To: Design
From: Engineering manager
Subject: Kick-off, hand-cranked pasta maker

Families and small noodle shops ask us for a bench machine that rolls stiff, crumbly dough into a sheet and cuts the sheet into noodles. One adult cranks it by hand. We plan 3,000 a year.

**Dough**
- Sheet at least 140 mm wide, set to any thickness from 4.5 mm down to 0.6 mm.
- Noodles 3 mm wide, within 0.2 mm, from sheets up to 3 mm thick.
- Sheeting takes several passes, and nothing may cut the dough during them.
- Stiff dough pushes the rolling surfaces apart with up to 1,000 N and drags on them with up to 400 N in total. The hand gives 50 N at the crank.

**Place of use**
- A kitchen table with a top 10 to 35 mm thick. The machine must stay put at full effort.
- At most 450 mm wide, 550 mm deep and 400 mm high, with the crank in any position.
- At most 16 kg with everything in the carton, so that one person can carry it.
- Some shops will drive it with their own motor through a classical A-section V-belt. The machine needs a matching groove to ISO 4183. Motor, belt and belt guard are theirs.

**Hygiene**
- Flour gets everywhere. Cleaning is dry, with a brush, every day.
- The cutting unit, and whatever strips dough off the rolling surfaces, must come out and go back without tools.
- Surfaces that the dough runs over must suit food contact under EC 1935/2004 and must not rust.

**Our means**
We are a kitchen-equipment maker with machining, welding, press and sheet-metal shops, painting and assembly. Outside we can call on moulders, die casters, forges, iron and light-metal foundries, woodworkers, spring makers, powder-metal firms, platers and the usual catalogue suppliers.

Please come back with a layout, the reasons for it, and an honest verdict on each point above.

## Design

**What the dough asks of the drive**

I take two smooth rollers of 56 mm diameter. A drag of 400 N at 28 mm radius needs 11.2 N m. With 50 N at the hand, a crank straight on a roller would need a radius of 224 mm. The rear roller's axis lies 198 mm above the table, so that crank would strike the table.

A gear pair solves this. A pinion of 18 teeth turns a main gear of 58 teeth, both module 2, on the rear roller. A crank radius of 95 mm then gives 50 × 0.095 × 58/18 = 15.3 N m. What exceeds 11.2 N m is left for friction.

**A wheel for hand and belt**

The crank is a cast-iron wheel with the A-section groove in its rim. The grip's thread at 95 mm radius, 11 mm of iron outside it and a groove 11.5 mm deep lead to 245 mm across. It is not there for its inertia: a rim of about 0.95 kg at 115 mm stores 0.25 J at one turn a second, against 30 J of work per turn at full effort.

The wheel screws onto the drive shaft with a right-hand M14 thread, against the keyed pinion. Forward cranking tightens it, and a lock nut holds it when cranked backward.

**Feeding crumbly dough**

With both rollers level, loose dough could roll over the front one. I set the front roller 30 mm higher. Its top is then 29 mm above the tray's lower end, which lies over the rear roller, and it acts as a wall. The tray slopes at 27 degrees. White PP guards, 4 mm thick, close the ends of the nip and keep flour off the bearings.

**Rollers within the mass limit**

Solid steel rollers would be simple, but each weighs about 3 kg, nearly 2 kg more than a tube on end discs and a shaft. The pair would take the machine over 16 kg. I use 304 stainless tube, 56 mm outside and 50.8 mm inside, pressed on 303 discs, which are pressed on C45 shafts. The shell and its disc seats are ground together.

At 1,000 N each shaft end carries 500 N. With 14.5 mm from mid-disc to mid-bearing, that is 7.3 N m, or 14 MPa in the 17.5 mm seat. The press fits carry the torque. Their grip at the loosest fit is still to be worked out, then tested: the disc's h7 rim alone can take up half of its 0.06 mm of press.

**Setting the gap and keeping both rollers driven**

Eccentric bearing housings on a cross shaft would set both ends at once. They need 2.6 mm of eccentricity, so 435 N a side would try to turn each with 1.1 N m, and they would need a latch or clamp to hold them. I choose an M8 screw with a knob on each side. It pushes a sliding bearing block, holds any setting by friction, and moves the gap a little over 1 mm a turn. A spring behind the block returns it. The ends of the frame's window stop the block at gaps of 0.5 and 5 mm. The price is two knobs to be set alike.

The gears that couple the rollers must stay in mesh while their centres move from 56.5 to 61 mm. A standard module 4 pair of 14 teeth falls to a contact ratio of about 0.5 at 61 mm. I use 13 long involute teeth, 68.2 mm across the tips on a 54 mm base circle. At 61 mm the path of contact is 13.3 mm and the base pitch 13.05 mm, a ratio of 1.02. At the 4.5 mm you ask for it is 1.10, which leaves room for tolerances.

**Slitting only when wanted**

A fixed cutter would slit every pass. A separate one with its own crank socket means moving the crank for each batch. Mine slides into notches in the frames, and its input gear meets the main gear there. Two keepers with small knobs hold it.

Two hardened 420 stainless rollers, 21 mm across and 20 mm apart, shear the sheet. Lands of 2.85 mm enter grooves of 3.15 mm, with 0.15 mm a side. Each roller floats 0.1 mm in all, on its right bush, so two rollers at opposite ends of their float still clear by 0.05 mm. The 12 mm core leaves 20 − 10.5 − 6 = 3.5 mm for the sheet. The lands run at 21/56 × 58/18 = 1.21 times the sheet's speed and keep it taut. Combs lift the strands out of the grooves.

**Stripping the rollers**

A sprung scraper of 304 sheet, 154 mm wide, bears on each roller under the nip. The two form a chute into the cutter. They hang on tie rods by open hooks, so they come out without tools.

**Frames, covers and base**

A plain 12 mm steel plate of the frame's outline weighs about 3.8 kg before holes, and the pair would take almost half the mass limit. Sand-cast iron allows a 4 mm web, a 12 mm rim, and 15 mm bosses where the bearings and gap screws sit. It asks for draft, a flat parting and 2 mm of stock on fitting faces. Lightening holes in the webs would save about 0.5 kg on the pair, but through them a finger between the frames could reach the gears, so the webs are closed.

The covers are moulded ABS with 2.5 mm walls. No part of the cutter enters the left one, and an opening there would let a finger reach the coupling gears. So it is closed in front, and a wall moulded in it lies across the frame's notch. The base is 18 mm plywood in a folded skin of 430 stainless, which catches the noodles. A loose clamp of folded 6.35 mm steel plate, with an M8 wing screw, grips the base's edge and the table top.

**How 3,000 a year shapes the other pieces**

- Main gear and wheel are sand-cast, then turned; the gear is hobbed.
- Coupling gears, cutter gears and bearing blocks are pressed and sintered, so their outlines run straight along the axis.
- Tray, scrapers, combs, guides and keepers are laser-cut, and folded where needed, without press tools.
- Knobs are moulded over standard hexagon screws.
- Bought parts are six sealed 6003 bearings, plastic flanged bushes that run dry, keys, circlips, inserts, pins, feet, the clamp's cap and fasteners.

**Order of assembly**

1. Press up the rollers and bearings. Lay blocks and gap springs in the frames.
2. Slide shafts and tie rods into the left frame, then add the right frame. Tighten the outer nuts with both feet on a flat plate and both notches against one bar, which lines up the bearing seats.
3. Hook on the scrapers, drop in the guards, and fit the coupling gears.
4. Build the cutter in a cradle and slide it in. Fit main gear and pinion.
5. Add covers, gap knobs, base, keepers, tray, wheel and grip.

**Check against the brief**

- Sheet width, 140 mm: met, 155 mm.
- Thickness, 0.6 to 4.5 mm: met, 0.5 to 5 mm. Pressing swells the roller ends, which I estimate closes the gap there by up to 0.07 mm.
- Noodles, 3 ± 0.2 mm: met by the tooling, 2.85 and 3.15 mm, but missed by the strands at the sheet's two edges, which can be narrower. Please tell me whether these two may stay so. If not, I have to work out how to trim the sheet's edges and keep the trimmings out of the noodles. Sheets up to 3 mm: met, 3.5 mm of room.
- No cutting while sheeting: met, the cutter is out.
- Drag of 400 N at 50 N of hand force: met on paper, 547 N before friction.
- Separating force of 1,000 N: shafts at 14 MPa and gap screws at 12 MPa are lightly stressed; the frames' stiffness around the window is to be tested.
- Size, 450 × 550 × 400 mm: met, 388 × 498 × 363 mm over grip, wheel and tray. The table clamp adds at most 15 mm at one edge.
- Mass, 16 kg: not shown yet. I estimate about 14.4 kg with the clamp, which leaves 1.6 kg for carton and packing. These have to be chosen to suit, and all weighed together.
- Table top, 10 to 35 mm: met, the clamp takes 6 to 42 mm. Staying put: to be tested. Unclamped, I expect it to tip from about 35 N at the grip, so stiff dough needs the clamp.
- Belt groove: met, 38 degrees, 13 mm wide at the top and 11.5 mm deep. ISO 4183 asks for 9 mm from the groove's middle to each edge of the rim. A 17 mm rim would leave only 8.5 mm. Mine is 19 mm wide and leaves 9.5 mm, so that tolerances still leave 9 mm on each side, for about 0.17 kg more.
- Removal without tools: met for cutter and scrapers. The guards need screws undone.
- Dry brushing: the rollers are open to it with cutter and scrapers out. Flour that passes the guards' slots or the cutter's opening reaches the gears, behind screwed covers. The shield and shutter described below must close the opening; what still gets in, by the slots above all, is to be tested.
- Food contact: stainless, PP and beech (the rod at the top of the tray) along the dough's path; migration is to be tested. The cutter's cheeks beside the sheet are cut from 304 plate. Chromed mild steel costs less, but would rust if the chrome chips.
- Volume of 3,000: the processes suit it; not costed.

Weak spots, of which I accept only the backlash:
- The gap knobs have no scale, and the blocks can wedge if the knobs are more than two turns apart. Each side needs a scale, and the blocks need room to tilt.
- The coupling gears' backlash grows to about 9 degrees at the widest gap.
- A scraper needs a firm push to unhook, and care on refitting so that its springs' toes are not turned over. The toes need a stop.

Another I count as a miss: with the cutter out, its opening in the right cover leaves the main gear's teeth some 40 mm behind it. With the cutter in, its input gear turns some 20 mm behind the opening. Before release the cutter must carry a shield that fills the opening, and once it is out a shutter must close by itself over opening and notch, and yield to the cutter but not to a finger. Shield and shutter share one opening, close beside the keeper's knob, so I have to work them out together. The rollers' nip is open too, and needs a guard before any shop drives the machine by motor.

The model doesn't have the scales, the blocks' extra room, the toes' stops, the nip guard, the shield, the shutter or anything that trims the sheet's edges yet.

design.py (build123d, millimetres) builds the pieces and their assembly, and ends with product, the parts list, where each made piece names the folder of its shop programs. Part 1 of 2:

FILE: design.py
"""Hand-cranked noodle machine: two sheeting rollers, a removable 3 mm cutter and a grooved flywheel."""
from functools import cache
from math import acos, atan2, cos, degrees, dist, hypot, pi, radians, sin, sqrt, tan

from build123d import *

# Places in the side view are (y, z); corners of outlines are (y, z, radius); names ending in _X are measured from the middle plane.

LOW = (Align.CENTER, Align.CENTER, Align.MIN)
HIGH = (Align.CENTER, Align.CENTER, Align.MAX)


def polar(centre, radius, angle):
    return centre[0] + radius * cos(radians(angle)), centre[1] + radius * sin(radians(angle))


def symmetric(right):
    return [*right, *[(-u, v, radius) for u, v, radius in reversed(right)]]


# Base
BASE_W, BASE_L, BASE_FRONT = 280, 380, -205
BOARD_T, BOARD_GAP, BOARD_Z = 18, 0.6, 1.5
SKIN_T, SKIN_R = 0.46, 0.5
SKIN_RETURN, TONGUE_W, TONGUE_T, TONGUE_PLAY = 10, 11, 17, 0.4  # the sides are folded under the board's rebated edges
HEM_L, HEM_T, HEM_RELIEF = 5, 2 * (SKIN_R + SKIN_T), 2  # the front flange is hemmed, and the sides begin behind the hem
BASE_TOP, SKIN_H = BOARD_Z + BOARD_T + SKIN_T, TONGUE_T + TONGUE_PLAY + 2 * SKIN_T
BOARD_X, BOARD_FRONT, BASE_REAR = BASE_W / 2 - SKIN_T - BOARD_GAP, BASE_FRONT + HEM_T + BOARD_GAP, BASE_FRONT + BASE_L
BASE_SCREW_X, BASE_SCREW_YS, BASE_SINK = 89, (16, 154), 14
FEET = [(side * 113, y) for side in (-1, 1) for y in (-178, 160)]
RUBBER_D, RUBBER_H, RECESS_D = 20, 5, 20.4

# Table clamp, supplied loose: for cranking it grips the base's edge and a table top 6 to 42 thick
CLAMP_T, CLAMP_R, CLAMP_W, CLAMP_OPEN, CLAMP_REACH = 6.35, 8, 25, 72, 24
CLAMP_X, CLAMP_HOLE = CLAMP_OPEN / 2 + CLAMP_T, CLAMP_T + CLAMP_REACH
CLAMP_LEG = CLAMP_HOLE + CLAMP_W / 2
WING_L, WING_OUT, CAP_D, CAP_H, CAP_T = 50, 12, 20, 9, 3

# Rollers
FRAME_X, GUARD_T, END_PLAY = 82, 4, 0.5
ROLLER_D = 56
ROLLER_X = FRAME_X - GUARD_T - END_PLAY
GAP_MIN, GAP, GAP_MAX = 0.5, 0.8, 5
REAR, FRONT_Z = (94, 198), 228
CLOSED_Y, FRONT_Y, OPEN_Y = (REAR[0] - sqrt((ROLLER_D + gap) ** 2 - (FRONT_Z - REAR[1]) ** 2) for gap in (GAP_MIN, GAP, GAP_MAX))
FRONT, TRAVEL_MID, TRAVEL = (FRONT_Y, FRONT_Z), ((OPEN_Y + CLOSED_Y) / 2, FRONT_Z), CLOSED_Y - OPEN_Y
SHELL_BORE, DISC_D, DISC_T, DISC_HUB, DISC_BORE = 50.8, 52, 6, 22, 17.5
DISC_PRESS, SHAFT_PRESS, DISC_LEAD = 0.06, 0.04, 0.3  # each roller is driven through the press fits of its discs
BEARING_PRESS, GEAR_PLAY = 0.01, 0.02
CHAMFER = 0.5

# Shafts, sealed 6003 bearings, DIN 6885 keys and DIN 471 circlips
BEARING_BORE, BEARING_D, BEARING_W, BEARING_RING = 17, 35, 10, 22.8
BEARING_X, BEARING_SEAT, BEARING_FLOAT = 84, BEARING_D + 0.02, 0.2  # pressed on the shafts, the bearings slide in their H7 seats
SHAFT_D, SEAT_D, SEAT_X, SEAT_L = 19.05, 14, 98, 23
SEAT_END = SEAT_X + SEAT_L
KEY_W, KEY_L, KEY_SHAFT, KEY_HUB = 5, 20, 3, 2.3
KEY_X = SEAT_X + 1 + KEY_L / 2
CLIP_T, CLIP_SLOT, CLIP_PLAY, SEAT_GROOVE, JOURNAL_GROOVE = 1, 1.1, 0.2, 13.4, 9.6
CLIP_X = SEAT_END + CLIP_PLAY
SHAFT_END, STUB_END, DRIVE_END, RELIEF_W, RELIEF_D = 124, 96, 167, 4, 11

# Gears as module, teeth, shift and backlash
MAIN_GEAR, PINION = (2, 58, 0, 0.15), (2, 18, 0, 0.15)
CUTTER_GEAR = (1, 20, 0, 0.08)
# The coupling gears have long involute teeth: their contact ratio is over 1 at every gap (1.4 at 3, 1.02 at 5)
COUPLING_TEETH, COUPLING_BASE, COUPLING_TIP, COUPLING_FILLET, COUPLING_PLAY = 13, 27, 34.1, 1.5, 0.75  # play: degrees each way at the narrowest gap
COUPLING_HALF, COUPLING_UNDERCUT = 7.05, [(21.9, 8.8), (24.5, 7.1)]  # half a tooth in degrees: on the base circle, at the root, and where the undercut clears the other tip
MESH = MAIN_GEAR[0] * (MAIN_GEAR[1] + PINION[1]) / 2
DRIVE = polar(REAR, MESH, 0)
GEAR_HUB, COUPLING_W, PINION_W = 28, 12, 18
MAIN_FROM, MAIN_W, MAIN_RIM_R, MAIN_WEB = 4, 12, 50, 5
MAIN_HOLES, MAIN_HOLE_D, MAIN_HOLE_R = 6, 24, 33.5

# Flywheel, with an ISO 4183 groove for an A-section belt
WHEEL_D, WHEEL_W, WHEEL_FROM, WHEEL_RIM_R, WHEEL_HUB = 245, 19, 18, 107, 28
WHEEL_TOP = WHEEL_FROM + WHEEL_W
BELT_W, BELT_DEPTH, BELT_ANGLE = 13, 11.5, 38
SPOKES, SPOKE_W, SPOKE_T, SPOKE_ROOT = 5, 15, 7, 24
CRANK_R, CRANK_ANGLE, CRANK_BOSS = 95, -36, 38
CRANK = polar(DRIVE, CRANK_R, CRANK_ANGLE)
GRIP_L, GRIP_D, GRIP_WAIST, GRIP_ENDS, GRIP_PLAY = 76, 28, 34, (24, 20), 0.5
GRIP_CORE, GRIP_RIBS, GRIP_RIB_T = [(10.3, 0), (9.8, 42), (7.4, GRIP_L - 3)], 6, 2.6
GRIP_BORE = 10.4
SPINDLE_D, SPINDLE_AF, SPINDLE_HEAD, SPINDLE_THREAD = 10, 12.7, 4.5, 13
GRIP_NUT_H = 8.4  # locks the spindle's M10 thread in the wheel
SPINDLE_L, SPINDLE_RUN_OUT = GRIP_NUT_H + GRIP_L + 2 * GRIP_PLAY, GRIP_NUT_H + 2.5

# Cutter
CUTTER_D, CUTTER_CORE, JOURNAL_D, JOURNAL_PLAY, JOURNAL_FLAT = 21, 12, 10, 0.04, 4  # the grooves take a sheet up to 3.5 thick
GROOVES, GROOVE_W, GROOVE_PITCH = 26, 3.15, 6
CUTTER_X, CUTTER_SPAN = GROOVES * GROOVE_PITCH / 2, CUTTER_GEAR[0] * CUTTER_GEAR[1]
CUTTER_ANGLE = 230
FRONT_CUTTER = polar(REAR, MESH, CUTTER_ANGLE)
REAR_CUTTER = polar(FRONT_CUTTER, CUTTER_SPAN, 0)
CHEEK_X, CHEEK_T, CHEEK_PLAY = FRAME_X - 0.6, 6.35, 0.4
BUSH_D, BUSH_L, FLANGE_D, FLANGE_T = 12, 10, 18, 1
BUSH_X, CUTTER_FLOAT, FREE_END = CHEEK_X - FLANGE_T, 0.05, 0.5  # each roller is located on its right bush, between shoulder and gear; its left end is free
SHOULDER_XS = {-1: BUSH_X - FREE_END, 1: BUSH_X - CUTTER_FLOAT}
CUTTER_GEAR_X, CUTTER_GEAR_W, INPUT_HUB, INPUT_HUB_L, INPUT_W = BUSH_X + BUSH_L + CUTTER_FLOAT, 7, 16, 4.5, 11
INPUT_X, FLAT_X = CUTTER_GEAR_X + CUTTER_GEAR_W, CUTTER_GEAR_X - 0.5
FRONT_CLIP_X, REAR_CLIP_X, CUTTER_TAIL = INPUT_X + INPUT_HUB_L + INPUT_W, INPUT_X, 2.3
COMB_T, COMB_R, EDGE_LAND, EDGE_ANGLE = 1.21, 1.3, 0.2, 30
COMB_SLOPE, COMB_L, FINGER_W, FINGER_TIP, FINGER_ROOT = 60, 29, 2.8, 1, 10
COMB_EAR_FROM, COMB_EAR_H, COMB_SCREWS = 11, 19, [(16, 7.3), (24.5, 7.3)]
GUIDE_AT, GUIDE_H, GUIDE_FLAT, GUIDE_LEAD, GUIDE_ANGLE = (FRONT_CUTTER[0] + CUTTER_SPAN / 2, 96), 12, 35, 15, 20  # guides run on the frames' inner faces, under the notches
GUIDE_TAB, GUIDE_SCREWS = (13, 19.5), [(-6, 14), (6, 14)]
HANDLE, HANDLE_D, HANDLE_TAP, HANDLE_DRILL = (11, 147), 7.938, 12, 15

# Scrapers and tie rods
FRONT_ROD = (24, 181)
REAR_ROD = (68.5, 166)
TIE_RODS = [FRONT_ROD, REAR_ROD, (75, 88), (158, 236)]
ROD_D, ROD_X, ROD_THREAD, NUT_H, NUT_SEAT = 5.3, 97, 55, 5.2, 7  # the wire has the pitch diameter of M6
FRONT_BLADE, REAR_BLADE, BLADE_X, BLADE_T, BLADE_R = 38, 28, 77, 0.91, 1  # both blades drop the sheet into the cutter's nip
SCRAPER_X, SCRAPER_DROP, SCRAPER_TAIL, BLADE_FROM = 76.3, 9, 14, 20
SCRAPER_FACE, SCRAPER_FLAT = -SCRAPER_DROP - BLADE_T, SCRAPER_X - BLADE_T - BLADE_R
EAR_L, EAR_NOSE, EAR_TOP, EAR_SLOT, EAR_LIFT = 10, 7, 6.5, 3.2, 4  # the springs keep the hooks on the rod: pressed up by the lift, a scraper is drawn out by its tail
EAR = [(-EAR_SLOT, EAR_SLOT, 3), (EAR_SLOT, EAR_SLOT, 3), (EAR_SLOT, -1.6, 0.7), (EAR_NOSE, 1.5, 1), (EAR_NOSE, EAR_TOP, 4), (-EAR_L, EAR_TOP, 5)]
WIRE_D, COIL_R, COIL_PITCH, COILS, COIL_X, COIL_START, LEG_RISE = 1.2, 4.2, 1.3, 5, 74, 36, 21
HOOK_LEG, HOOK_R, HOOK_X, HOOK_HOLE, HOOK_DEPTH, TOE_X = 12.5, 2.5, 89, 1.6, 8, 61
LEG_L = (SCRAPER_DROP - WIRE_D / 2 - COIL_R * cos(radians(LEG_RISE))) / sin(radians(LEG_RISE))
COIL_ANGLE = 360 * COILS + 90 + COIL_START - LEG_RISE
HOOK, TOE = polar(polar((0, 0), COIL_R, COIL_START), HOOK_LEG, COIL_START + 90), polar(polar((0, 0), COIL_R, 270 + LEG_RISE), LEG_L, 180 + LEG_RISE)

# Gap setting
BLOCK, BLOCK_T, BLOCK_R, BLOCK_PLAY, WINDOW_R, WINDOW_DEPTH = 43, 11.8, 5, 0.1, 4.5, 12.3
GAP_SCREW_X, GAP_SCREW_L, GAP_BOSS = 89.5, 40, 16
SPRING_D, SPRING_WIRE, SPRING_X, SPRING_SLOT = 8.5, 1.2, 87, 9.5
SPRING_SEAT_Y, SPRING_SEAT = CLOSED_Y + BLOCK / 2 + 18, (16.5, 7)
SPRING_L, SPRING_DEPTH = SPRING_SEAT_Y - FRONT_Y - BLOCK / 2, SPRING_X - FRAME_X + SPRING_SLOT / 2
LOBES, GAP_KNOB_D, KEEPER_KNOB_D, KNOB_WALL = 6, 34.5, 20, 2.5
GAP_HEAD, KEEPER_HEAD, KNOB_BOSS = 5.3, 4, 18  # the knobs are moulded over hexagon screws
KEEPER_X, KEEPER_Z, KEEPER_W, KEEPER_L, KEEPER_T, KEEPER_SCREW_L = 87.5, 167, 12, 21, 1.9, 16

# Tray and sheet rod
TRAY_AT, TRAY_SLOPE, TRAY_L, TRAY_H, TRAY_T, TRAY_R = (92, 227), 27, 200, 50, 0.61, 1
TRAY_X = FRAME_X - GUARD_T
TRAY_SIDE = [(0, 0, 0), (TRAY_L, 0, 0), (TRAY_L, 8, 10), (TRAY_L + 14, TRAY_H, 11), (0, TRAY_H, 22)]
TRAY_HOLES = [(15, 12), (52, 12)]
SHEET_ROD, SHEET_ROD_D, SHEET_ROD_L = (TRAY_L - 1, 39), 22, 152
PIVOT_D, PIVOT_L, PILOT_D, PILOT_DEPTH = 2, 20, 1.9, 15
TRAY_SLOT = [(*polar(polar(SHEET_ROD, u, -TRAY_SLOPE), v, 90 - TRAY_SLOPE), radius)  # upright, so that the rod lifts out of the arms
             for u, v, radius in symmetric([(1.2, -1, 1.1), (1.2, 6, 3), (4, 15, 0)])]
TRAY_SCREWS = [polar(polar(TRAY_AT, s, TRAY_SLOPE), n, TRAY_SLOPE + 90) for s, n in TRAY_HOLES]
SHEET_ROD_AT = polar(polar(TRAY_AT, SHEET_ROD[0], TRAY_SLOPE), SHEET_ROD[1], TRAY_SLOPE + 90)

# Side frames
STOCK, WHEEL_STOCK, DRAFT, FRAME_PARTING, FRAME_EDGE = 2, 2.4, 1.5, 2, 1.8
FRAME_T, FRAME_TOP, WEB_T, BOSS_T, FOOT_T, FLARE_Z = 12, 275, 4, 15, 22, 68
NOTCH_LOW, NOTCH_HIGH, NOTCH_BACK, NOTCH_R = 103, 157, 82, 7
FRAME_BACK = [(170, 62, 40), (156, 108, 40), (198, 168, 30), (198, FRAME_TOP, 70)]
FRAME_HEAD = [(0, FRAME_TOP, 14), (0, 198, 10)]
FOOT_L, PAD_TOP, SETBACK = FRAME_BACK[0][0], 174, 5
FRAME = [(0, BASE_TOP - STOCK, 0), (FOOT_L, BASE_TOP - STOCK, 0), *FRAME_BACK, *FRAME_HEAD, (SETBACK, PAD_TOP + 4, 2), (-STOCK, PAD_TOP, 2),
         (-STOCK, NOTCH_HIGH - STOCK, 2), (NOTCH_BACK - STOCK, NOTCH_HIGH - STOCK, NOTCH_R), (NOTCH_BACK - STOCK, NOTCH_LOW + STOCK, NOTCH_R), (0, NOTCH_LOW + STOCK, 8)]
FRAME_POCKETS = [
    [(27, 25, 3), (143, 25, 3), (143, 57, 4), (165, 57, 3), (151, 109, 44), (191, 167, 8), (192, 183, 3), (171, 183, 4), (171, 257, 6), (140, 268, 3), (140, 254, 4),
     (109, 254, 4), (109, 238, 4), (84, 238, 4), (84, 207, 4), (6, 207, 3), (11, 173, 3), (28, 173, 3), (28, 162, 3), (87, 162, 11), (87, 96, 11), (6, 96, 4), (6, 57, 3), (27, 57, 4)],
    [(21, 258, 3), (122, 258, 3), (122, 270, 3), (21, 270, 3)]]
FOOT_HOLLOW = [(6, 41, 2), (164, 41, 2), (164, FLARE_Z + 4, 2), (6, FLARE_Z + 4, 2)]
COVER_SCREWS = [(13, 49), (156, 49), (12, 263), (179, 237)]
WINDOW_BOSS = (OPEN_Y - BLOCK / 2 - 8, FRONT_Z - BLOCK / 2 - 5, SPRING_SEAT_Y + 4, FRONT_Z + BLOCK / 2 + 5)
BEARING_BOSS, SHAFT_HOLE, ROD_BOSS, ROD_PAD, SPOT_FACE = 45, 28, 20, 11, 16
GUARD_SLOT = 12  # half the width of the slots by which a guard lifts off the hubs
GUARD = [(3, 190, 2), (OPEN_Y - GUARD_SLOT, 190, 3), (OPEN_Y - GUARD_SLOT, FRONT_Z + GUARD_SLOT, 11), (CLOSED_Y + GUARD_SLOT, FRONT_Z + GUARD_SLOT, 11), (CLOSED_Y + GUARD_SLOT, 178, 4),
         (REAR[0] - GUARD_SLOT, 178, 4), (REAR[0] - GUARD_SLOT, REAR[1] + GUARD_SLOT, 11), (REAR[0] + GUARD_SLOT, REAR[1] + GUARD_SLOT, 11), (REAR[0] + GUARD_SLOT, 167, 3),
         (118, 167, 8), (143, 235, 20), (143, FRAME_TOP, 8), (3, FRAME_TOP, 6)]
CHEEK = [(0, NOTCH_HIGH - 14, 2), (26, NOTCH_LOW, 3), (NOTCH_BACK, NOTCH_LOW, NOTCH_R + 1), (NOTCH_BACK, NOTCH_HIGH - CHEEK_PLAY, NOTCH_R + 1), (0, NOTCH_HIGH - CHEEK_PLAY, 2)]

# Covers
COVER_X, COVER_WALL, COVER_H, BULGE_H, COVER_LOW = FRAME_X + FRAME_T, 2.5, 14, 34, BASE_TOP + 2.5
COVER = [(0, COVER_LOW, 4), (FOOT_L, COVER_LOW, 4), *FRAME_BACK, *FRAME_HEAD, (SETBACK, PAD_TOP - 4, 10), (SETBACK, NOTCH_LOW + 12, 10), (0, NOTCH_LOW - 3, 10)]
# The left cover runs round the frame's notch, and a wall that lies on the frame shuts the notch
LEFT_COVER = [*COVER[:-2], (SETBACK, NOTCH_HIGH + 0.5, 6), (NOTCH_BACK + 2, NOTCH_HIGH + 0.5, 5), (NOTCH_BACK + 2, NOTCH_LOW - 1, 5), (0, NOTCH_LOW - 1, 8)]
NOTCH_WALL = [(SETBACK, NOTCH_LOW - 2.2, 0), (NOTCH_BACK + 3.2, NOTCH_LOW - 2.2, 6), (NOTCH_BACK + 3.2, NOTCH_HIGH + 1.7, 6), (SETBACK, NOTCH_HIGH + 1.7, 0)]
COVER_BOSS, INSERT_D, INSERT_L = 9, 5, 8


def outline(corners):
    """A face through corners (u, v, radius)."""
    with BuildSketch() as flat:
        Polygon(*[corner[:2] for corner in corners], align=None)
        for u, v, radius in corners:
            if radius:
                fillet(flat.vertices().sort_by_distance((u, v, 0))[0], radius)
    return flat.sketch


def panel(u0, v0, u1, v1, radius=0):
    return outline([(u0, v0, radius), (u1, v0, radius), (u1, v1, radius), (u0, v1, radius)])


def disc(at, d, longer=0):
    """A circle, or a slot that is longer than d along u."""
    with BuildSketch() as flat, Locations(at):
        SlotOverall(d + longer, d) if longer else Circle(d / 2)
    return flat.sketch


def drafted(shape, z0, z1, edge=0, draft=DRAFT):
    """The shape drawn from z0 to z1, narrowing by the draft, with its far edge rounded."""
    with BuildPart() as pad:
        extrude(shape, abs(z1 - z0), dir=(0, 0, 1), taper=draft)
        if edge:
            fillet(pad.edges().group_by(Axis.Z)[-1], edge)
        if z1 < z0:
            mirror(about=Plane.XY, mode=Mode.REPLACE)
    return Pos(Z=z0) * pad.part


def turned(profile):
    """A solid of revolution about z, through points (radius, z)."""
    with BuildPart() as solid:
        with BuildSketch(Plane.XZ):
            Polygon(*profile, align=None)
        revolve(axis=Axis.Z)
    return solid.part


def channel(half, floor, top, t, radius):
    """The section of a sheet whose two ends are folded up."""
    return outline([(-half, floor, radius + t), (half, floor, radius + t), (half, top, 0), (half - t, top, 0),
                    (half - t, floor + t, radius), (t - half, floor + t, radius), (t - half, top, 0), (-half, top, 0)])


def involute(base, radius):
    """How far, in degrees, a flank has turned from its start on the base circle."""
    return degrees(tan(acos(base / radius)) - acos(base / radius))


def toothed(count, base, half, tip, foot):
    """An involute wheel with a tooth on its x axis, half degrees wide a side on the base circle; foot is the flank under that circle, as (radius, degrees)."""
    start = max(base, foot[0][0])
    flank = [(r, half - involute(base, r)) for r in (start + (tip - start) * part for part in (0, 0.12, 0.35, 0.65, 1))]
    flank = [*foot, *flank] if start == base else flank
    with BuildSketch() as wheel:
        with BuildLine():
            for k in range(count):
                rise, fall = ([polar((0, 0), r, 360 * k / count + side * angle) for r, angle in flank] for side in (-1, 1))
                for points in (rise, fall):
                    if start == base:
                        (Line if len(foot) == 1 else ThreePointArc)(points[:-4])
                    ThreePointArc(points[-5:-2])
                    ThreePointArc(points[-3:])
                RadiusArc(rise[-1], fall[-1], -tip)
                RadiusArc(fall[0], polar((0, 0), flank[0][0], 360 * (k + 1) / count - flank[0][1]), -flank[0][0])
        make_face()
    return wheel.sketch


@cache
def teeth(module, count, shift, backlash):
    """A standard 20 degree wheel."""
    pitch = module * count / 2
    base = pitch * cos(radians(20))
    half = degrees((pi / 2 + 2 * shift * tan(radians(20)) - backlash / module) / count) + involute(base, pitch)
    return toothed(count, base, half, pitch + module * (1 + shift), [(pitch - module * (1.25 - shift), half)])


def long_teeth():
    with BuildSketch() as wheel:
        add(toothed(COUPLING_TEETH, COUPLING_BASE, COUPLING_HALF, COUPLING_TIP, COUPLING_UNDERCUT))
        fillet(wheel.vertices().sort_by_distance((0, 0, 0))[:2 * COUPLING_TEETH], COUPLING_FILLET)
    return wheel.sketch


def keyed_bore():
    with BuildSketch() as bore:
        Circle(SEAT_D / 2)
        Rectangle(SEAT_D / 2 + KEY_HUB, KEY_W, align=(Align.MIN, Align.CENTER))
    return bore.sketch


def flat_bore():
    with BuildSketch() as bore:
        Circle(JOURNAL_D / 2)
        split(bisect_by=Plane.YZ.offset(JOURNAL_FLAT), keep=Keep.BOTTOM)
    return bore.sketch

# ---------------------------------------------------------------- base

def make_base_board():
    with BuildPart() as board:
        extrude(Pos(Z=BOARD_T - TONGUE_T) * panel(-BOARD_X, BOARD_FRONT, BOARD_X, BASE_REAR), TONGUE_T)
        extrude(panel(TONGUE_W - BOARD_X, BOARD_FRONT, BOARD_X - TONGUE_W, BASE_REAR), BOARD_T)
        with Locations(-Plane.XY), Locations([(side * BASE_SCREW_X, -y) for side in (-1, 1) for y in BASE_SCREW_YS]):
            CounterSinkHole(3.3, BASE_SINK / 2, counter_sink_angle=90)
        with Locations(FEET):
            Cylinder(RECESS_D / 2, RUBBER_H - BOARD_Z, align=LOW, mode=Mode.SUBTRACT)
    return board.part

def make_base_skin():
    half, bend, low, inner = BASE_W / 2, SKIN_R + SKIN_T, BASE_TOP - SKIN_H, BASE_FRONT + SKIN_T
    with BuildPart() as skin:
        with BuildSketch(Plane.YZ):  # front flange and hem
            with BuildLine():
                face = FilletPolyline((0, BASE_TOP - SKIN_T), (inner, BASE_TOP - SKIN_T), (inner, low + bend), radius=SKIN_R)
                hem = JernArc(face @ 1, (0, -1), SKIN_R, 180)
                PolarLine(hem @ 1, HEM_L - bend, 90)
                offset(amount=SKIN_T, side=Side.RIGHT)
            make_face()
        extrude(amount=half - bend, both=True)
        with BuildSketch(Plane.XZ.offset(-BASE_FRONT - HEM_RELIEF)):
            add(panel(-half, low, half, BASE_TOP, bend))
            offset(amount=-SKIN_T, mode=Mode.SUBTRACT)
            Rectangle(BASE_W - 2 * SKIN_RETURN, BOARD_T, mode=Mode.SUBTRACT)
        extrude(amount=HEM_RELIEF - BASE_L)
        with Locations([(side * BASE_SCREW_X, y) for side in (-1, 1) for y in BASE_SCREW_YS]):
            Hole(3.5)
    return skin.part


def make_table_clamp():
    with BuildPart() as clamp:
        extrude(Plane.XZ * channel(CLAMP_X, 0, CLAMP_LEG, CLAMP_T, CLAMP_R), CLAMP_W / 2, both=True)
        fillet(clamp.edges().filter_by(Axis.X).group_by(Axis.Z)[-1], CLAMP_R)
        with Locations(Plane((0, 0, CLAMP_HOLE), z_dir=(1, 0, 0))):
            Cylinder(4, CLAMP_X, align=LOW, mode=Mode.SUBTRACT)  # M8
    return clamp.part


# ---------------------------------------------------------------- frames, covers and guards: x and y are the side view, z points outward

def flare(thickness):
    """All that lies under a frame's rim, which sweeps out to the foot."""
    foot = thickness + FOOT_T - FRAME_T
    with BuildPart() as under:
        with BuildSketch(Plane.YZ):
            with BuildLine():
                sweep_out = TangentArc((FLARE_Z, thickness), (BASE_TOP - STOCK, foot), tangent=(-1, 0))
                Polyline(sweep_out @ 1, (0, foot), (0, -10), (300, -10), (300, thickness), sweep_out @ 0)
            make_face()
        extrude(amount=250, both=True)
    return under.part


def scraper_place(rod, roller, blade, way):
    """A scraper on its rod, its edge on the roller; way is 1 where the sheet passes behind it."""
    span, reach = dist(rod, roller), hypot(blade, SCRAPER_DROP)
    lean = atan2(roller[1] - rod[1], way * (roller[0] - rod[0])) - acos((span**2 + reach**2 - (ROLLER_D / 2) ** 2) / (2 * span * reach)) + atan2(SCRAPER_DROP, blade)
    return Pos(0, *rod) * Rot(Z=90 - 90 * way) * Rot(X=degrees(lean))


SCRAPERS = [scraper_place(FRONT_ROD, FRONT, FRONT_BLADE, 1), scraper_place(REAR_ROD, REAR, REAR_BLADE, -1)]
HOOKS = [tuple((place * Pos(0, *HOOK)).position)[1:] for place in SCRAPERS]
FRAME_HOLES = [(COVER_SCREWS, 4.5, FRAME_T), (TRAY_SCREWS, 4, FRAME_T), (HOOKS, HOOK_HOLE, HOOK_DEPTH), (TIE_RODS, 6.6, FOOT_T)]
FRAME_TAPS = [  # in the edges: place, way, thread, pitch, depth of thread and of drill
    ((0, FRONT_Z, GAP_SCREW_X - FRAME_X), (1, 0, 0), 8, 1.25, 22, 24),
    ((0, KEEPER_Z, KEEPER_X - FRAME_X), (1, 0, 0), 6, 1, 14, 17),
    *[((y, BASE_TOP, BASE_SCREW_X - FRAME_X), (0, 1, 0), 6, 1, 14, 17) for y in BASE_SCREW_YS]]


@cache
def frame_casting():
    """The right frame with its stock: a web, a rim, and lands for all that is bored or tapped."""
    bosses = [panel(*WINDOW_BOSS, 6), disc(REAR, BEARING_BOSS), disc(DRIVE, BEARING_BOSS), panel(1, FRONT_Z - GAP_BOSS / 2, 20, FRONT_Z + GAP_BOSS / 2, 2)]
    openings = [disc(REAR, SHAFT_HOLE), disc(DRIVE, SHAFT_HOLE), disc(TRAVEL_MID, SHAFT_HOLE, TRAVEL)]
    with BuildPart() as casting:
        add([drafted(outline(FRAME), FRAME_PARTING, FOOT_T + 1), drafted(outline(FRAME), FRAME_PARTING, 0, FRAME_EDGE)])
        add(flare(FRAME_T), mode=Mode.INTERSECT)
        add(drafted(outline(FOOT_HOLLOW), FOOT_T, FRAME_T, draft=2), mode=Mode.SUBTRACT)
        add([drafted(outline(pocket), FOOT_T, WEB_T, 2) for pocket in FRAME_POCKETS], mode=Mode.SUBTRACT)
        add([drafted(boss, WEB_T, BOSS_T + STOCK) for boss in bosses])
        for at in TIE_RODS:
            add(drafted(disc(at, ROD_BOSS), WEB_T / 2, NUT_SEAT + STOCK))
            add(drafted(disc(at, ROD_PAD), NUT_SEAT, FOOT_T))  # it stands on these pads to be bored
        add([drafted(opening, FOOT_T, -1) for opening in openings], mode=Mode.SUBTRACT)
    return casting.part


def spring_pocket():
    """A slot out of the block's window, with a cross head that leaves the spring a flat seat."""
    with BuildSketch() as pocket:
        add(panel(CLOSED_Y, FRONT_Z - SPRING_SLOT / 2, SPRING_SEAT_Y - 1, FRONT_Z + SPRING_SLOT / 2, 4))
        with Locations((SPRING_SEAT_Y - SPRING_SEAT[1] / 2, FRONT_Z)):
            SlotOverall(*SPRING_SEAT, rotation=90)
    return pocket.sketch


@cache
def make_right_frame():
    with BuildPart() as frame:
        add(frame_casting())
        with BuildSketch():  # foot, cutter notch and keeper pad
            add([panel(-5, 0, FOOT_L + 5, BASE_TOP), panel(-20, NOTCH_LOW, NOTCH_BACK, NOTCH_HIGH, NOTCH_R), panel(-5, NOTCH_LOW, 0, PAD_TOP + 5)])
        extrude(amount=FOOT_T + 1, mode=Mode.SUBTRACT)
        extrude(Pos(Z=BOSS_T) * panel(-5, NOTCH_HIGH, FRAME_TOP, FRAME_TOP), FOOT_T, mode=Mode.SUBTRACT)  # bosses, faced under the gears
        with Locations(REAR, DRIVE):
            Cylinder(BEARING_SEAT / 2, FRAME_T + BEARING_FLOAT, align=LOW, mode=Mode.SUBTRACT)
            Cone(BEARING_SEAT / 2 + CHAMFER, BEARING_SEAT / 2, CHAMFER, align=LOW, mode=Mode.SUBTRACT)
        with BuildSketch(), Locations(TRAVEL_MID):  # the block's window
            RectangleRounded(BLOCK + TRAVEL, BLOCK + 2 * BLOCK_PLAY, WINDOW_R)
        extrude(amount=WINDOW_DEPTH, mode=Mode.SUBTRACT)
        extrude(spring_pocket(), SPRING_DEPTH, mode=Mode.SUBTRACT)
        with Locations([(*at, NUT_SEAT) for at in TIE_RODS]):
            Cylinder(SPOT_FACE / 2, FOOT_T, align=LOW, mode=Mode.SUBTRACT)
        for places, d, depth in FRAME_HOLES:
            with Locations(places):
                Cylinder(d / 2, depth, align=LOW, mode=Mode.SUBTRACT)
        for at, way, d, pitch, depth, drilled in FRAME_TAPS:
            with Locations(Plane(at, z_dir=way)):
                Cylinder(d / 2, depth, align=LOW, mode=Mode.SUBTRACT)
                Cylinder((d - pitch) / 2, drilled, align=LOW, mode=Mode.SUBTRACT)
    return frame.part


def make_left_frame():
    return mirror(make_right_frame(), Plane.XY)


def cover_pods(side):
    """The raised fields of a cover: outline, height and edge radius."""
    shared = [(outline(COVER if side > 0 else LEFT_COVER), COVER_H, 3.2), (panel(-0.5, COVER_LOW - 0.5, FOOT_L + 0.5, COVER_LOW + 9, 4), COVER_H + 2.5, 3.2)]
    if side < 0:
        return [*shared, (disc(TRAVEL_MID, 77, TRAVEL), BULGE_H, 4), (disc(REAR, 77), BULGE_H, 4)]
    return [*shared, (disc(REAR, 130), BULGE_H, 4), (disc((DRIVE[0] - 15, DRIVE[1]), 50, 30), BULGE_H, 4), (disc(FRONT, 54), 18.5, 3.2),
            (panel(1, 99, 84, 130, 4), 21.5, 3.2), (panel(1.5, 114, 83, 167.5, 4), BULGE_H, 3.2)]


@cache
def cover_outside(side):
    with BuildPart() as body:
        for shape, height, edge in cover_pods(side):
            add(drafted(shape, 0, height, edge))
    return body.part


@cache
def cover(side):
    rooms = [drafted(offset(shape, -COVER_WALL), 0, height - COVER_WALL, edge - COVER_WALL) for shape, height, edge in cover_pods(side)]
    with BuildPart() as shell:
        add(cover_outside(side))
        add(rooms, mode=Mode.SUBTRACT)
        if side > 0:
            with BuildSketch(Plane.YZ.offset(-5)):  # the cutter's gears pass through this mouth
                Polygon((102, -1), (165, -1), (164.5, 23), (117.5, 23), (117, 19), (102.5, 15), align=None)
            extrude(amount=15, mode=Mode.SUBTRACT)
        else:
            add(drafted(outline(NOTCH_WALL), 0, COVER_WALL))
        add(drafted(panel(-5, FRONT_Z - GAP_BOSS / 2 - 0.5, 10, FRONT_Z + GAP_BOSS / 2 + 0.5), 0, BOSS_T - FRAME_T + 0.5), mode=Mode.SUBTRACT)
        add(flare(0), mode=Mode.SUBTRACT)
        for at in COVER_SCREWS:
            add(drafted(disc(at, COVER_BOSS + 0.5), COVER_H - COVER_WALL, 0, draft=1))
            with Locations(at):
                Cylinder(INSERT_D / 2, INSERT_L, align=LOW, mode=Mode.SUBTRACT)
            add(drafted(disc(at, INSERT_D), INSERT_L, COVER_H - COVER_WALL, draft=3), mode=Mode.SUBTRACT)
        if side > 0:
            with Locations(DRIVE):
                Hole(WHEEL_HUB / 2 + 1.5)
    return shell.part


def make_right_cover():
    return cover(1)


def make_left_cover():
    return mirror(cover(-1), Plane.XY)


def make_dough_guard():
    with BuildPart() as guard:
        add(drafted(outline(GUARD), 0, GUARD_T, draft=1))
        holes = [disc(COVER_SCREWS[2], 8.5), *[disc(at, 4.6) for at in TRAY_SCREWS]]
        add([drafted(hole, GUARD_T, 0, draft=1) for hole in holes], mode=Mode.SUBTRACT)
    return guard.part


def make_tie_rod():
    with BuildPart() as rod:
        Cylinder(ROD_D / 2, 2 * ROD_X)
        with Locations((0, 0, ROD_X - ROD_THREAD / 2), (0, 0, ROD_THREAD / 2 - ROD_X)):
            Cylinder(3, ROD_THREAD)  # M6, rolled
    return rod.part


# ---------------------------------------------------------------- rollers and drive

def make_roller_shell():
    with BuildPart() as shell:
        Cylinder(ROLLER_D / 2, 2 * ROLLER_X)
        Hole(SHELL_BORE / 2)
        with Locations((0, 0, ROLLER_X - DISC_T / 2), (0, 0, DISC_T / 2 - ROLLER_X)):
            Cylinder(DISC_D / 2, DISC_T, mode=Mode.SUBTRACT)
    return shell.part


def make_roller_disc():
    with BuildPart() as end:
        Cylinder((DISC_D + DISC_PRESS) / 2, DISC_T, align=LOW)
        Cylinder(DISC_HUB / 2, BEARING_X - ROLLER_X + DISC_T, align=LOW)
        Hole(DISC_BORE / 2)  # passes freely over the bearing's seat
        chamfer(end.edges().group_by(Axis.Z)[0], DISC_LEAD)
    return end.part


def shaft_steps(end):
    """One half of a shaft as (diameter, from, to); end is "gear" or "stub" on a roller, "wheel" or "idle" on the drive."""
    disc_seat = [(DISC_BORE + SHAFT_PRESS, ROLLER_X - DISC_T, BEARING_X)] * (end in ("gear", "stub"))
    bearing_seat = (BEARING_BORE + BEARING_PRESS, BEARING_X, STUB_END if end in ("stub", "idle") else SEAT_X)
    beyond = {"gear": [(SEAT_D - GEAR_PLAY, SEAT_X, SHAFT_END)], "wheel": [(SEAT_D - GEAR_PLAY, SEAT_X, SEAT_END), (SEAT_D, SEAT_END, DRIVE_END)]}
    return [*disc_seat, bearing_seat, *beyond.get(end, [])]


SHAFT_GROOVES = {"gear": (SEAT_GROOVE, CLIP_X, CLIP_SLOT), "wheel": (RELIEF_D, SEAT_END - 1, RELIEF_W)}


def shaft_half(end):
    steps = shaft_steps(end)
    with BuildPart() as half:
        Cylinder(SHAFT_D / 2, steps[0][1], align=LOW)
        for d, z0, z1 in steps:
            with Locations((0, 0, z0)):
                Cylinder(d / 2, z1 - z0, align=LOW)
        chamfer(half.edges().group_by(Axis.Z)[-1], 1 if end == "wheel" else CHAMFER)
        if end in SHAFT_GROOVES:
            chamfer(half.edges().filter_by(GeomType.CIRCLE).filter_by_position(Axis.Z, SEAT_X, SEAT_X).sort_by(SortBy.RADIUS)[-1], CHAMFER)  # leads the bearing on
            d, z, width = SHAFT_GROOVES[end]
            add(turned([(d / 2, z), (SHAFT_D, z), (SHAFT_D, z + width), (d / 2, z + width)]), mode=Mode.SUBTRACT)
            with BuildSketch(Plane((SEAT_D / 2 - KEY_SHAFT, 0, KEY_X), x_dir=(0, 0, 1), z_dir=(1, 0, 0))):
                SlotOverall(KEY_L, KEY_W)
            extrude(amount=KEY_W, mode=Mode.SUBTRACT)
    return half.part


def shaft(left, right):
    with BuildPart() as whole:
        add([Rot(X=180) * shaft_half(left), shaft_half(right)])
    return whole.part


def make_front_shaft():
    return shaft("gear", "stub")


def make_rear_shaft():
    return shaft("gear", "gear")


def make_drive_shaft():
    return shaft("idle", "wheel")


def make_bearing_block():
    with BuildPart() as block:
        with BuildSketch():
            RectangleRounded(BLOCK, BLOCK, BLOCK_R)
            Circle(BEARING_SEAT / 2, mode=Mode.SUBTRACT)
        extrude(amount=BLOCK_T)
    return block.part


def make_gap_spring():
    return ring(SPRING_D - 2 * SPRING_WIRE, SPRING_D, SPRING_L)


def keyed_gear(wheel, width):
    with BuildPart() as gear:
        extrude(wheel, width)
        Cylinder(GEAR_HUB / 2, SEAT_L, align=LOW)
        extrude(keyed_bore(), SEAT_L, mode=Mode.SUBTRACT)
    return gear.part


def make_coupling_gear():
    return keyed_gear(long_teeth(), COUPLING_W)


def make_pinion():
    return keyed_gear(teeth(*PINION), PINION_W)


def wheel_casting(outer, rim, low, high, hub, length, web, windows):
    """Rim, web and hub with their stock, drafted from a parting on the web's underside."""
    parting, slope = (low + high - web) / 2, tan(radians(DRAFT))
    wall = lambda r, z, way, corner=0: (r + way * slope * abs(z - parting), z, corner)
    outer, low, high, hub, length = outer + WHEEL_STOCK, low - WHEEL_STOCK, high + WHEEL_STOCK, hub + WHEEL_STOCK, length + WHEEL_STOCK
    with BuildPart() as casting:
        with BuildSketch(Plane.XZ):
            add(outline([(0, -WHEEL_STOCK, 0), wall(hub, -WHEEL_STOCK, -1), wall(hub, parting, -1, 3), wall(rim, parting, 1, 2), wall(rim, low, 1), wall(outer, low, -1), wall(outer, parting, -1),
                         wall(outer, high, -1), wall(rim, high, 1), wall(rim, parting + web, 1, 2), wall(hub, parting + web, -1, 3), wall(hub, length, -1), (0, length, 0)]))
        revolve(axis=Axis.Z)
        add([drafted(window, parting + web, parting, draft=2) for window in windows], mode=Mode.SUBTRACT)
    return casting.part


MAIN_R = MAIN_GEAR[0] * (MAIN_GEAR[1] + 2) / 2


def main_gear_casting():
    holes = [disc(polar((0, 0), MAIN_HOLE_R, 360 * k / MAIN_HOLES), MAIN_HOLE_D) for k in range(MAIN_HOLES)]
    return wheel_casting(MAIN_R, MAIN_RIM_R, MAIN_FROM, MAIN_FROM + MAIN_W, GEAR_HUB / 2, SEAT_L, MAIN_WEB, holes)


def make_main_gear():
    with BuildPart() as gear:
        extrude(Pos(Z=MAIN_FROM) * teeth(*MAIN_GEAR), MAIN_W)
        Cylinder(GEAR_HUB / 2, SEAT_L, align=LOW)
        add(main_gear_casting(), mode=Mode.INTERSECT)
        extrude(keyed_bore(), SEAT_L, mode=Mode.SUBTRACT)
    return gear.part


def flywheel_casting():
    boss = (WHEEL_RIM_R - 5, 0)
    with BuildSketch() as windows:
        Circle(WHEEL_RIM_R - 3)
        Circle(SPOKE_ROOT, mode=Mode.SUBTRACT)
        with PolarLocations(0, SPOKES):
            Rectangle(WHEEL_RIM_R, SPOKE_W, align=(Align.MIN, Align.CENTER), mode=Mode.SUBTRACT)
        add(disc(boss, CRANK_BOSS + 6), mode=Mode.SUBTRACT)
        fillet(windows.vertices(), 6)
    with BuildPart() as casting:
        add(wheel_casting(WHEEL_D / 2, WHEEL_RIM_R, WHEEL_FROM, WHEEL_TOP, WHEEL_HUB / 2, WHEEL_TOP, SPOKE_T, windows.faces()))
        add(drafted(disc(boss, CRANK_BOSS), WHEEL_TOP - WHEEL_W / 2, WHEEL_TOP + WHEEL_STOCK, draft=2))
    return casting.part

def make_flywheel():
    rim, middle, floor = WHEEL_D / 2, WHEEL_TOP - WHEEL_W / 2, BELT_W / 2 - BELT_DEPTH * tan(radians(BELT_ANGLE / 2))
    with BuildPart() as wheel:
        add(flywheel_casting())
        add(turned([(0, 0), (WHEEL_HUB / 2, 0), (WHEEL_HUB / 2, WHEEL_FROM), (rim, WHEEL_FROM), (rim, middle - BELT_W / 2), (rim - BELT_DEPTH, middle - floor),
                    (rim - BELT_DEPTH, middle + floor), (rim, middle + BELT_W / 2), (rim, WHEEL_TOP), (0, WHEEL_TOP)]), mode=Mode.INTERSECT)
        Hole(SEAT_D / 2)  # M14, screwed against the keyed pinion
        with Locations((CRANK_R, 0)):
            Hole(SPINDLE_D / 2)  # M10
    return wheel.part


def make_grip_spindle():
    with BuildPart() as spindle:
        with Locations((0, 0, -SPINDLE_THREAD)):
            Cylinder(SPINDLE_D / 2, SPINDLE_THREAD + SPINDLE_L, align=LOW)
        chamfer(spindle.edges().group_by(Axis.Z)[0], 1)
        with BuildSketch(Plane.XY.offset(SPINDLE_L)):
            RegularPolygon(SPINDLE_AF / 2, 6, major_radius=False)
        extrude(amount=SPINDLE_HEAD)
    return spindle.part

def grip_outside():
    with BuildPart() as barrel:
        with BuildSketch(Plane.XZ):
            with BuildLine():
                root = TangentArc((GRIP_D / 2, GRIP_WAIST), (GRIP_ENDS[0] / 2, 0), tangent=(-0.02, -1))
                tip = TangentArc((GRIP_D / 2, GRIP_WAIST), (GRIP_ENDS[1] / 2, GRIP_L), tangent=(-0.02, 1))
                Polyline(tip @ 1, (0, GRIP_L), (0, 0), root @ 1)
            make_face()
        revolve(axis=Axis.Z)
        fillet(barrel.edges().group_by(Axis.Z)[-1], 2)
    return barrel.part


def grip_moulding():
    """Cored from the wheel's end; ribs guide it on the spindle."""
    floor, pin = GRIP_CORE[-1][1], GRIP_BORE / 2 - 1.2
    with BuildPart() as core:
        add(turned([(0, 0), *GRIP_CORE, (0, floor)]))
        with PolarLocations(0, GRIP_RIBS):
            add(drafted(panel(pin, -GRIP_RIB_T / 2, GRIP_D, GRIP_RIB_T / 2), floor, 0, draft=0.6), mode=Mode.SUBTRACT)
    with BuildPart() as grip:
        add(grip_outside())
        add([core.part, drafted(disc((0, 0), 2 * pin - 0.2), floor, GRIP_L)], mode=Mode.SUBTRACT)
    return grip.part


def make_grip():
    with BuildPart() as grip:
        add(grip_moulding())
        Hole(GRIP_BORE / 2)
    return grip.part


# ---------------------------------------------------------------- knobs, keepers, scrapers and tray

def lobes(d):
    with BuildSketch() as star:
        Circle(0.3 * d)
        with PolarLocations(0.3 * d, LOBES):
            Circle(0.2 * d)
        fillet(star.vertices().filter_by(lambda v: hypot(v.X, v.Y) < 0.45 * d), 0.04 * d)
    return star.sketch


def knob_outside(d, head):
    return drafted(lobes(d), -KNOB_WALL, head + KNOB_WALL, 0.035 * d, 1)


def make_gap_knob():
    inside = offset(lobes(GAP_KNOB_D), -KNOB_WALL)
    with BuildPart() as knob:
        add(knob_outside(GAP_KNOB_D, GAP_HEAD))
        add(drafted(inside, -KNOB_WALL, GAP_HEAD, draft=1), mode=Mode.SUBTRACT)
        add(drafted(disc((0, 0), KNOB_BOSS), GAP_HEAD, -KNOB_WALL, draft=1))
        add(make_gap_screw(), mode=Mode.SUBTRACT)
    return knob.part


def make_keeper_knob():
    with BuildPart() as knob:
        add(knob_outside(KEEPER_KNOB_D, KEEPER_HEAD))
        add(make_keeper_screw(), mode=Mode.SUBTRACT)
    return knob.part


KEEPER = [(-KEEPER_W / 2, -KEEPER_L, 1), (KEEPER_W / 2, -KEEPER_L, 1), (KEEPER_W / 2, 7, 5), (-KEEPER_W / 2, 7, 5)]


def make_keeper():
    with BuildPart() as keeper:
        extrude(outline(KEEPER), KEEPER_T)
        Hole(3.2)
    return keeper.part


def bevel(y, z, t, along, up):
    """What is ground off an edge at (y, z) that points along y: a land is left on the face at z."""
    run = (t - EDGE_LAND) / tan(radians(EDGE_ANGLE))
    with BuildPart() as wedge:
        with BuildSketch(Plane.YZ):
            Polygon((y, z + up * EDGE_LAND), (y, z + up * t), (y - along * run, z + up * t), align=None)
        extrude(amount=FRAME_X, both=True)
    return wedge.part


def blade_outline(length):
    return symmetric([(SCRAPER_FLAT, -SCRAPER_TAIL, 2), (SCRAPER_FLAT, EAR_L, 0), (BLADE_X, BLADE_FROM, 0), (BLADE_X, length, 0)])


def scraper(length):
    """About its rod: y runs to the edge, and z to the roller."""
    with BuildPart() as blade:
        extrude(Plane.XZ * channel(SCRAPER_X, SCRAPER_FACE, EAR_TOP, BLADE_T, BLADE_R), EAR_L, both=True)
        extrude(Plane.YZ * outline([(-EAR_L, SCRAPER_FACE, 0), (-EAR_SLOT, SCRAPER_FACE, 0), *EAR]), SCRAPER_X, both=True, mode=Mode.INTERSECT)
        extrude(Pos(Z=SCRAPER_FACE) * outline(blade_outline(length)), BLADE_T, dir=(0, 0, 1))
        add(bevel(length, -SCRAPER_DROP, BLADE_T, 1, -1), mode=Mode.SUBTRACT)
    return blade.part


def make_scraper():
    return scraper(FRONT_BLADE)


def make_rear_scraper():
    return scraper(REAR_BLADE)


@cache
def make_right_hand_spring():
    """Hook, leg, coils, and the toe that presses the scraper's tail, in the scraper's coordinates."""
    with BuildPart() as spring:
        with BuildLine() as path:
            FilletPolyline((HOOK_X, *HOOK), (COIL_X, *HOOK), (COIL_X, *polar((0, 0), COIL_R, COIL_START)), radius=HOOK_R)
            around = Plane((COIL_X, 0, 0), x_dir=(0, *polar((0, 0), 1, COIL_START)), z_dir=(-1, 0, 0))
            coil = add(around * Edge.make_helix(COIL_PITCH, COIL_PITCH * COIL_ANGLE / 360, COIL_R)).edge()
            FilletPolyline(coil @ 1, ((coil @ 1).X, *TOE), (TOE_X, *TOE), radius=HOOK_R)
        with BuildSketch(Plane((HOOK_X, *HOOK), z_dir=(-1, 0, 0))):
            Circle(WIRE_D / 2)
        sweep(path=path.wire())
    return spring.part


def make_left_hand_spring():
    return mirror(make_right_hand_spring(), Plane.YZ)


def make_tray():
    with BuildPart() as tray:
        extrude(Plane.XZ * channel(TRAY_X, 0, TRAY_H, TRAY_T, TRAY_R), 2 * TRAY_L, both=True)
        extrude(Plane.YZ * (outline(TRAY_SIDE) - outline(TRAY_SLOT)), FRAME_X, both=True, mode=Mode.INTERSECT)
        with Locations(Plane.YZ), Locations(TRAY_HOLES):
            Hole(2.25)
    return tray.part


def make_sheet_rod():
    with BuildPart() as rod:
        Cylinder(SHEET_ROD_D / 2, SHEET_ROD_L)
        chamfer(rod.edges().filter_by(GeomType.CIRCLE), 1)
        with Locations(Plane.XY.offset(SHEET_ROD_L / 2), (-Plane.XY).offset(SHEET_ROD_L / 2)):
            Hole(PILOT_D / 2, PILOT_DEPTH)
    return rod.part


# ---------------------------------------------------------------- cutter

GROOVE_XS = [(k + 0.25) * GROOVE_PITCH - CUTTER_X for k in range(GROOVES)]  # mirrored, each land lies in the middle of a groove


def cutter_roller(way, clip):
    """Lands and grooves between two journals; the right one has a flat and a circlip groove at clip."""
    end, journal = clip + CUTTER_TAIL, (JOURNAL_D - JOURNAL_PLAY) / 2
    with BuildPart() as roller:
        with Locations((0, 0, -BUSH_X - BUSH_L)):
            Cylinder(journal, BUSH_X + BUSH_L + end, align=LOW)
        chamfer(roller.edges().filter_by(GeomType.CIRCLE), CHAMFER)
        with Locations((0, 0, -SHOULDER_XS[-1])):
            Cylinder(CUTTER_CORE / 2, sum(SHOULDER_XS.values()), align=LOW)
        with Locations([(0, 0, way * (x + GROOVE_PITCH / 2)) for x in GROOVE_XS]):
            Cylinder(CUTTER_D / 2, GROOVE_PITCH - GROOVE_W)
        add(Pos(Z=clip + CLIP_T - CLIP_SLOT) * ring(JOURNAL_GROOVE, CUTTER_D, CLIP_SLOT), mode=Mode.SUBTRACT)
        extrude(Pos(Z=FLAT_X) * panel(JOURNAL_FLAT - JOURNAL_PLAY, -JOURNAL_D, JOURNAL_D, JOURNAL_D), end, mode=Mode.SUBTRACT)
    return roller.part


def make_front_cutter():
    return cutter_roller(-1, FRONT_CLIP_X)


def make_rear_cutter():
    return cutter_roller(1, REAR_CLIP_X)


# The rear comb, and the same comb turned round: the finger tips lie on the grooves' bottoms.
COMBS = [Pos(0, *at) * Rot(Z=turn) * Rot(X=-COMB_SLOPE) * Pos(Z=-CUTTER_CORE / 2 - COMB_T) for at, turn in ((REAR_CUTTER, 0), (FRONT_CUTTER, 180))]
CHEEK_TAPS = [tuple((place * Pos(0, *at)).position)[1:] for place in COMBS for at in COMB_SCREWS] + [(GUIDE_AT[0] + u, GUIDE_AT[1] + v) for u, v in GUIDE_SCREWS]


def make_comb():
    flat = CHEEK_X - COMB_T - COMB_R
    with BuildPart() as comb:
        extrude(Plane.XZ.offset(-COMB_EAR_FROM) * channel(CHEEK_X, 0, COMB_EAR_H, COMB_T, COMB_R), COMB_EAR_FROM - COMB_L)
        fillet(comb.edges().filter_by(Axis.X).group_by(Axis.Z)[-1], 3)
        with BuildSketch():
            add(panel(-flat, FINGER_ROOT, flat, COMB_L))
            with Locations([(x, -FINGER_TIP) for x in GROOVE_XS]):
                Rectangle(FINGER_W, COMB_L, align=(Align.CENTER, Align.MIN))
        extrude(amount=COMB_T)
        add(bevel(-FINGER_TIP, COMB_T, COMB_T, -1, -1), mode=Mode.SUBTRACT)
        with Locations(Plane.YZ), Locations(COMB_SCREWS):
            Hole(2.2)
    return comb.part


def make_cutter_cheek():
    with BuildPart() as cheek:
        extrude(outline(CHEEK), CHEEK_T)
        with Locations(FRONT_CUTTER, REAR_CUTTER):
            Hole(BUSH_D / 2)
        with Locations(CHEEK_TAPS):
            Hole(2)  # M4
        with Locations(HANDLE):
            Hole(2.25)
    return cheek.part


def make_cutter_guide():
    """A skid whose ends are bent inward to lead it between the frames; it serves either side."""
    tip, knee = polar((GUIDE_FLAT, 0), GUIDE_LEAD, GUIDE_ANGLE), GUIDE_FLAT - COMB_T * tan(radians(GUIDE_ANGLE / 2))
    half = [(GUIDE_FLAT, 0, COMB_R + COMB_T), (*tip, 0), (*polar(tip, COMB_T, GUIDE_ANGLE + 90), 0), (knee, COMB_T, COMB_R)]
    with BuildPart() as guide:
        extrude(Plane.XZ * outline(symmetric(half)), GUIDE_H, dir=(0, 1, 0))
        fillet(guide.edges().filter_by(lambda edge: abs(edge.length - COMB_T) < 0.001), 4)
        extrude(panel(-GUIDE_TAB[0], 0, *GUIDE_TAB, 4), COMB_T)
        with Locations(GUIDE_SCREWS):
            Hole(2.2)
    return guide.part


def make_cutter_handle():
    with BuildPart() as bar:
        Cylinder(HANDLE_D / 2, 2 * CHEEK_X)
        with Locations(Plane.XY.offset(CHEEK_X), (-Plane.XY).offset(CHEEK_X)):
            Hole(2, HANDLE_TAP)  # M4
            Hole(1.65, HANDLE_DRILL)
    return bar.part


def make_cutter_gear():
    with BuildPart() as gear:
        extrude(teeth(*CUTTER_GEAR), CUTTER_GEAR_W)
        extrude(flat_bore(), CUTTER_GEAR_W, mode=Mode.SUBTRACT)
    return gear.part


def make_input_gear():
    with BuildPart() as gear:
        Cylinder(INPUT_HUB / 2, INPUT_HUB_L, align=LOW)
        extrude(Pos(Z=INPUT_HUB_L) * teeth(*PINION), INPUT_W)
        extrude(flat_bore(), INPUT_HUB_L + INPUT_W, mode=Mode.SUBTRACT)
    return gear.part


# ---------------------------------------------------------------- bought parts

def ring(bore, d, length):
    with BuildPart() as tube:
        Cylinder(d / 2, length, align=LOW)
        Hole(bore / 2)
    return tube.part


def hexagon(flats, height):
    with BuildPart() as head:
        with BuildSketch():
            RegularPolygon(flats / 2, 6, major_radius=False)
        extrude(amount=height)
        add(turned([(0, 0), (0.48 * flats, 0), (0.6 * flats, 0.07 * flats), (0.6 * flats, height - 0.07 * flats), (0.48 * flats, height), (0, height)]), mode=Mode.INTERSECT)
    return head.part


def screw(head, d, length, key=0):
    with BuildPart() as part:
        add(head)
        Cylinder(d / 2, length, align=HIGH)
        if key:
            with BuildSketch(part.faces().sort_by(Axis.Z)[-1]):
                RegularPolygon(key / 2, 6, major_radius=False)
            extrude(amount=-key / 2, mode=Mode.SUBTRACT)
    return part.part


def make_gap_screw():
    return screw(hexagon(13, GAP_HEAD), 8, GAP_SCREW_L)


def make_keeper_screw():
    return screw(hexagon(10, KEEPER_HEAD), 6, KEEPER_SCREW_L)


def make_button_screw(length):
    return screw(turned([(0, 0), (3.8, 0), (3.8, 0.4), (3.1, 1.4), (1.7, 2.2), (0, 2.2)]), 4, length, 2.5)


def make_base_screw():
    return screw(turned([(0, 0), (6.72, 0), (3, -3.72), (0, -3.72)]), 6, 30, 4)


def make_insert():
    return turned([(2, 0), (INSERT_D / 2, 0), (INSERT_D / 2, -INSERT_L), (2, -INSERT_L)])


def hexagon_nut(d, flats, height):
    with BuildPart() as nut:
        add(hexagon(flats, height))
        Hole(d / 2)
    return nut.part


def make_nut():
    return hexagon_nut(6, 10, NUT_H)


def make_lock_nut():
    return hexagon_nut(SEAT_D, 21, 7)  # keeps the wheel on when it is cranked backward


def make_grip_nut():
    return hexagon_nut(SPINDLE_D, 16, GRIP_NUT_H)


def make_key():
    with BuildPart() as key:
        with BuildSketch():
            SlotOverall(KEY_L, KEY_W)
        extrude(amount=KEY_W)
    return key.part
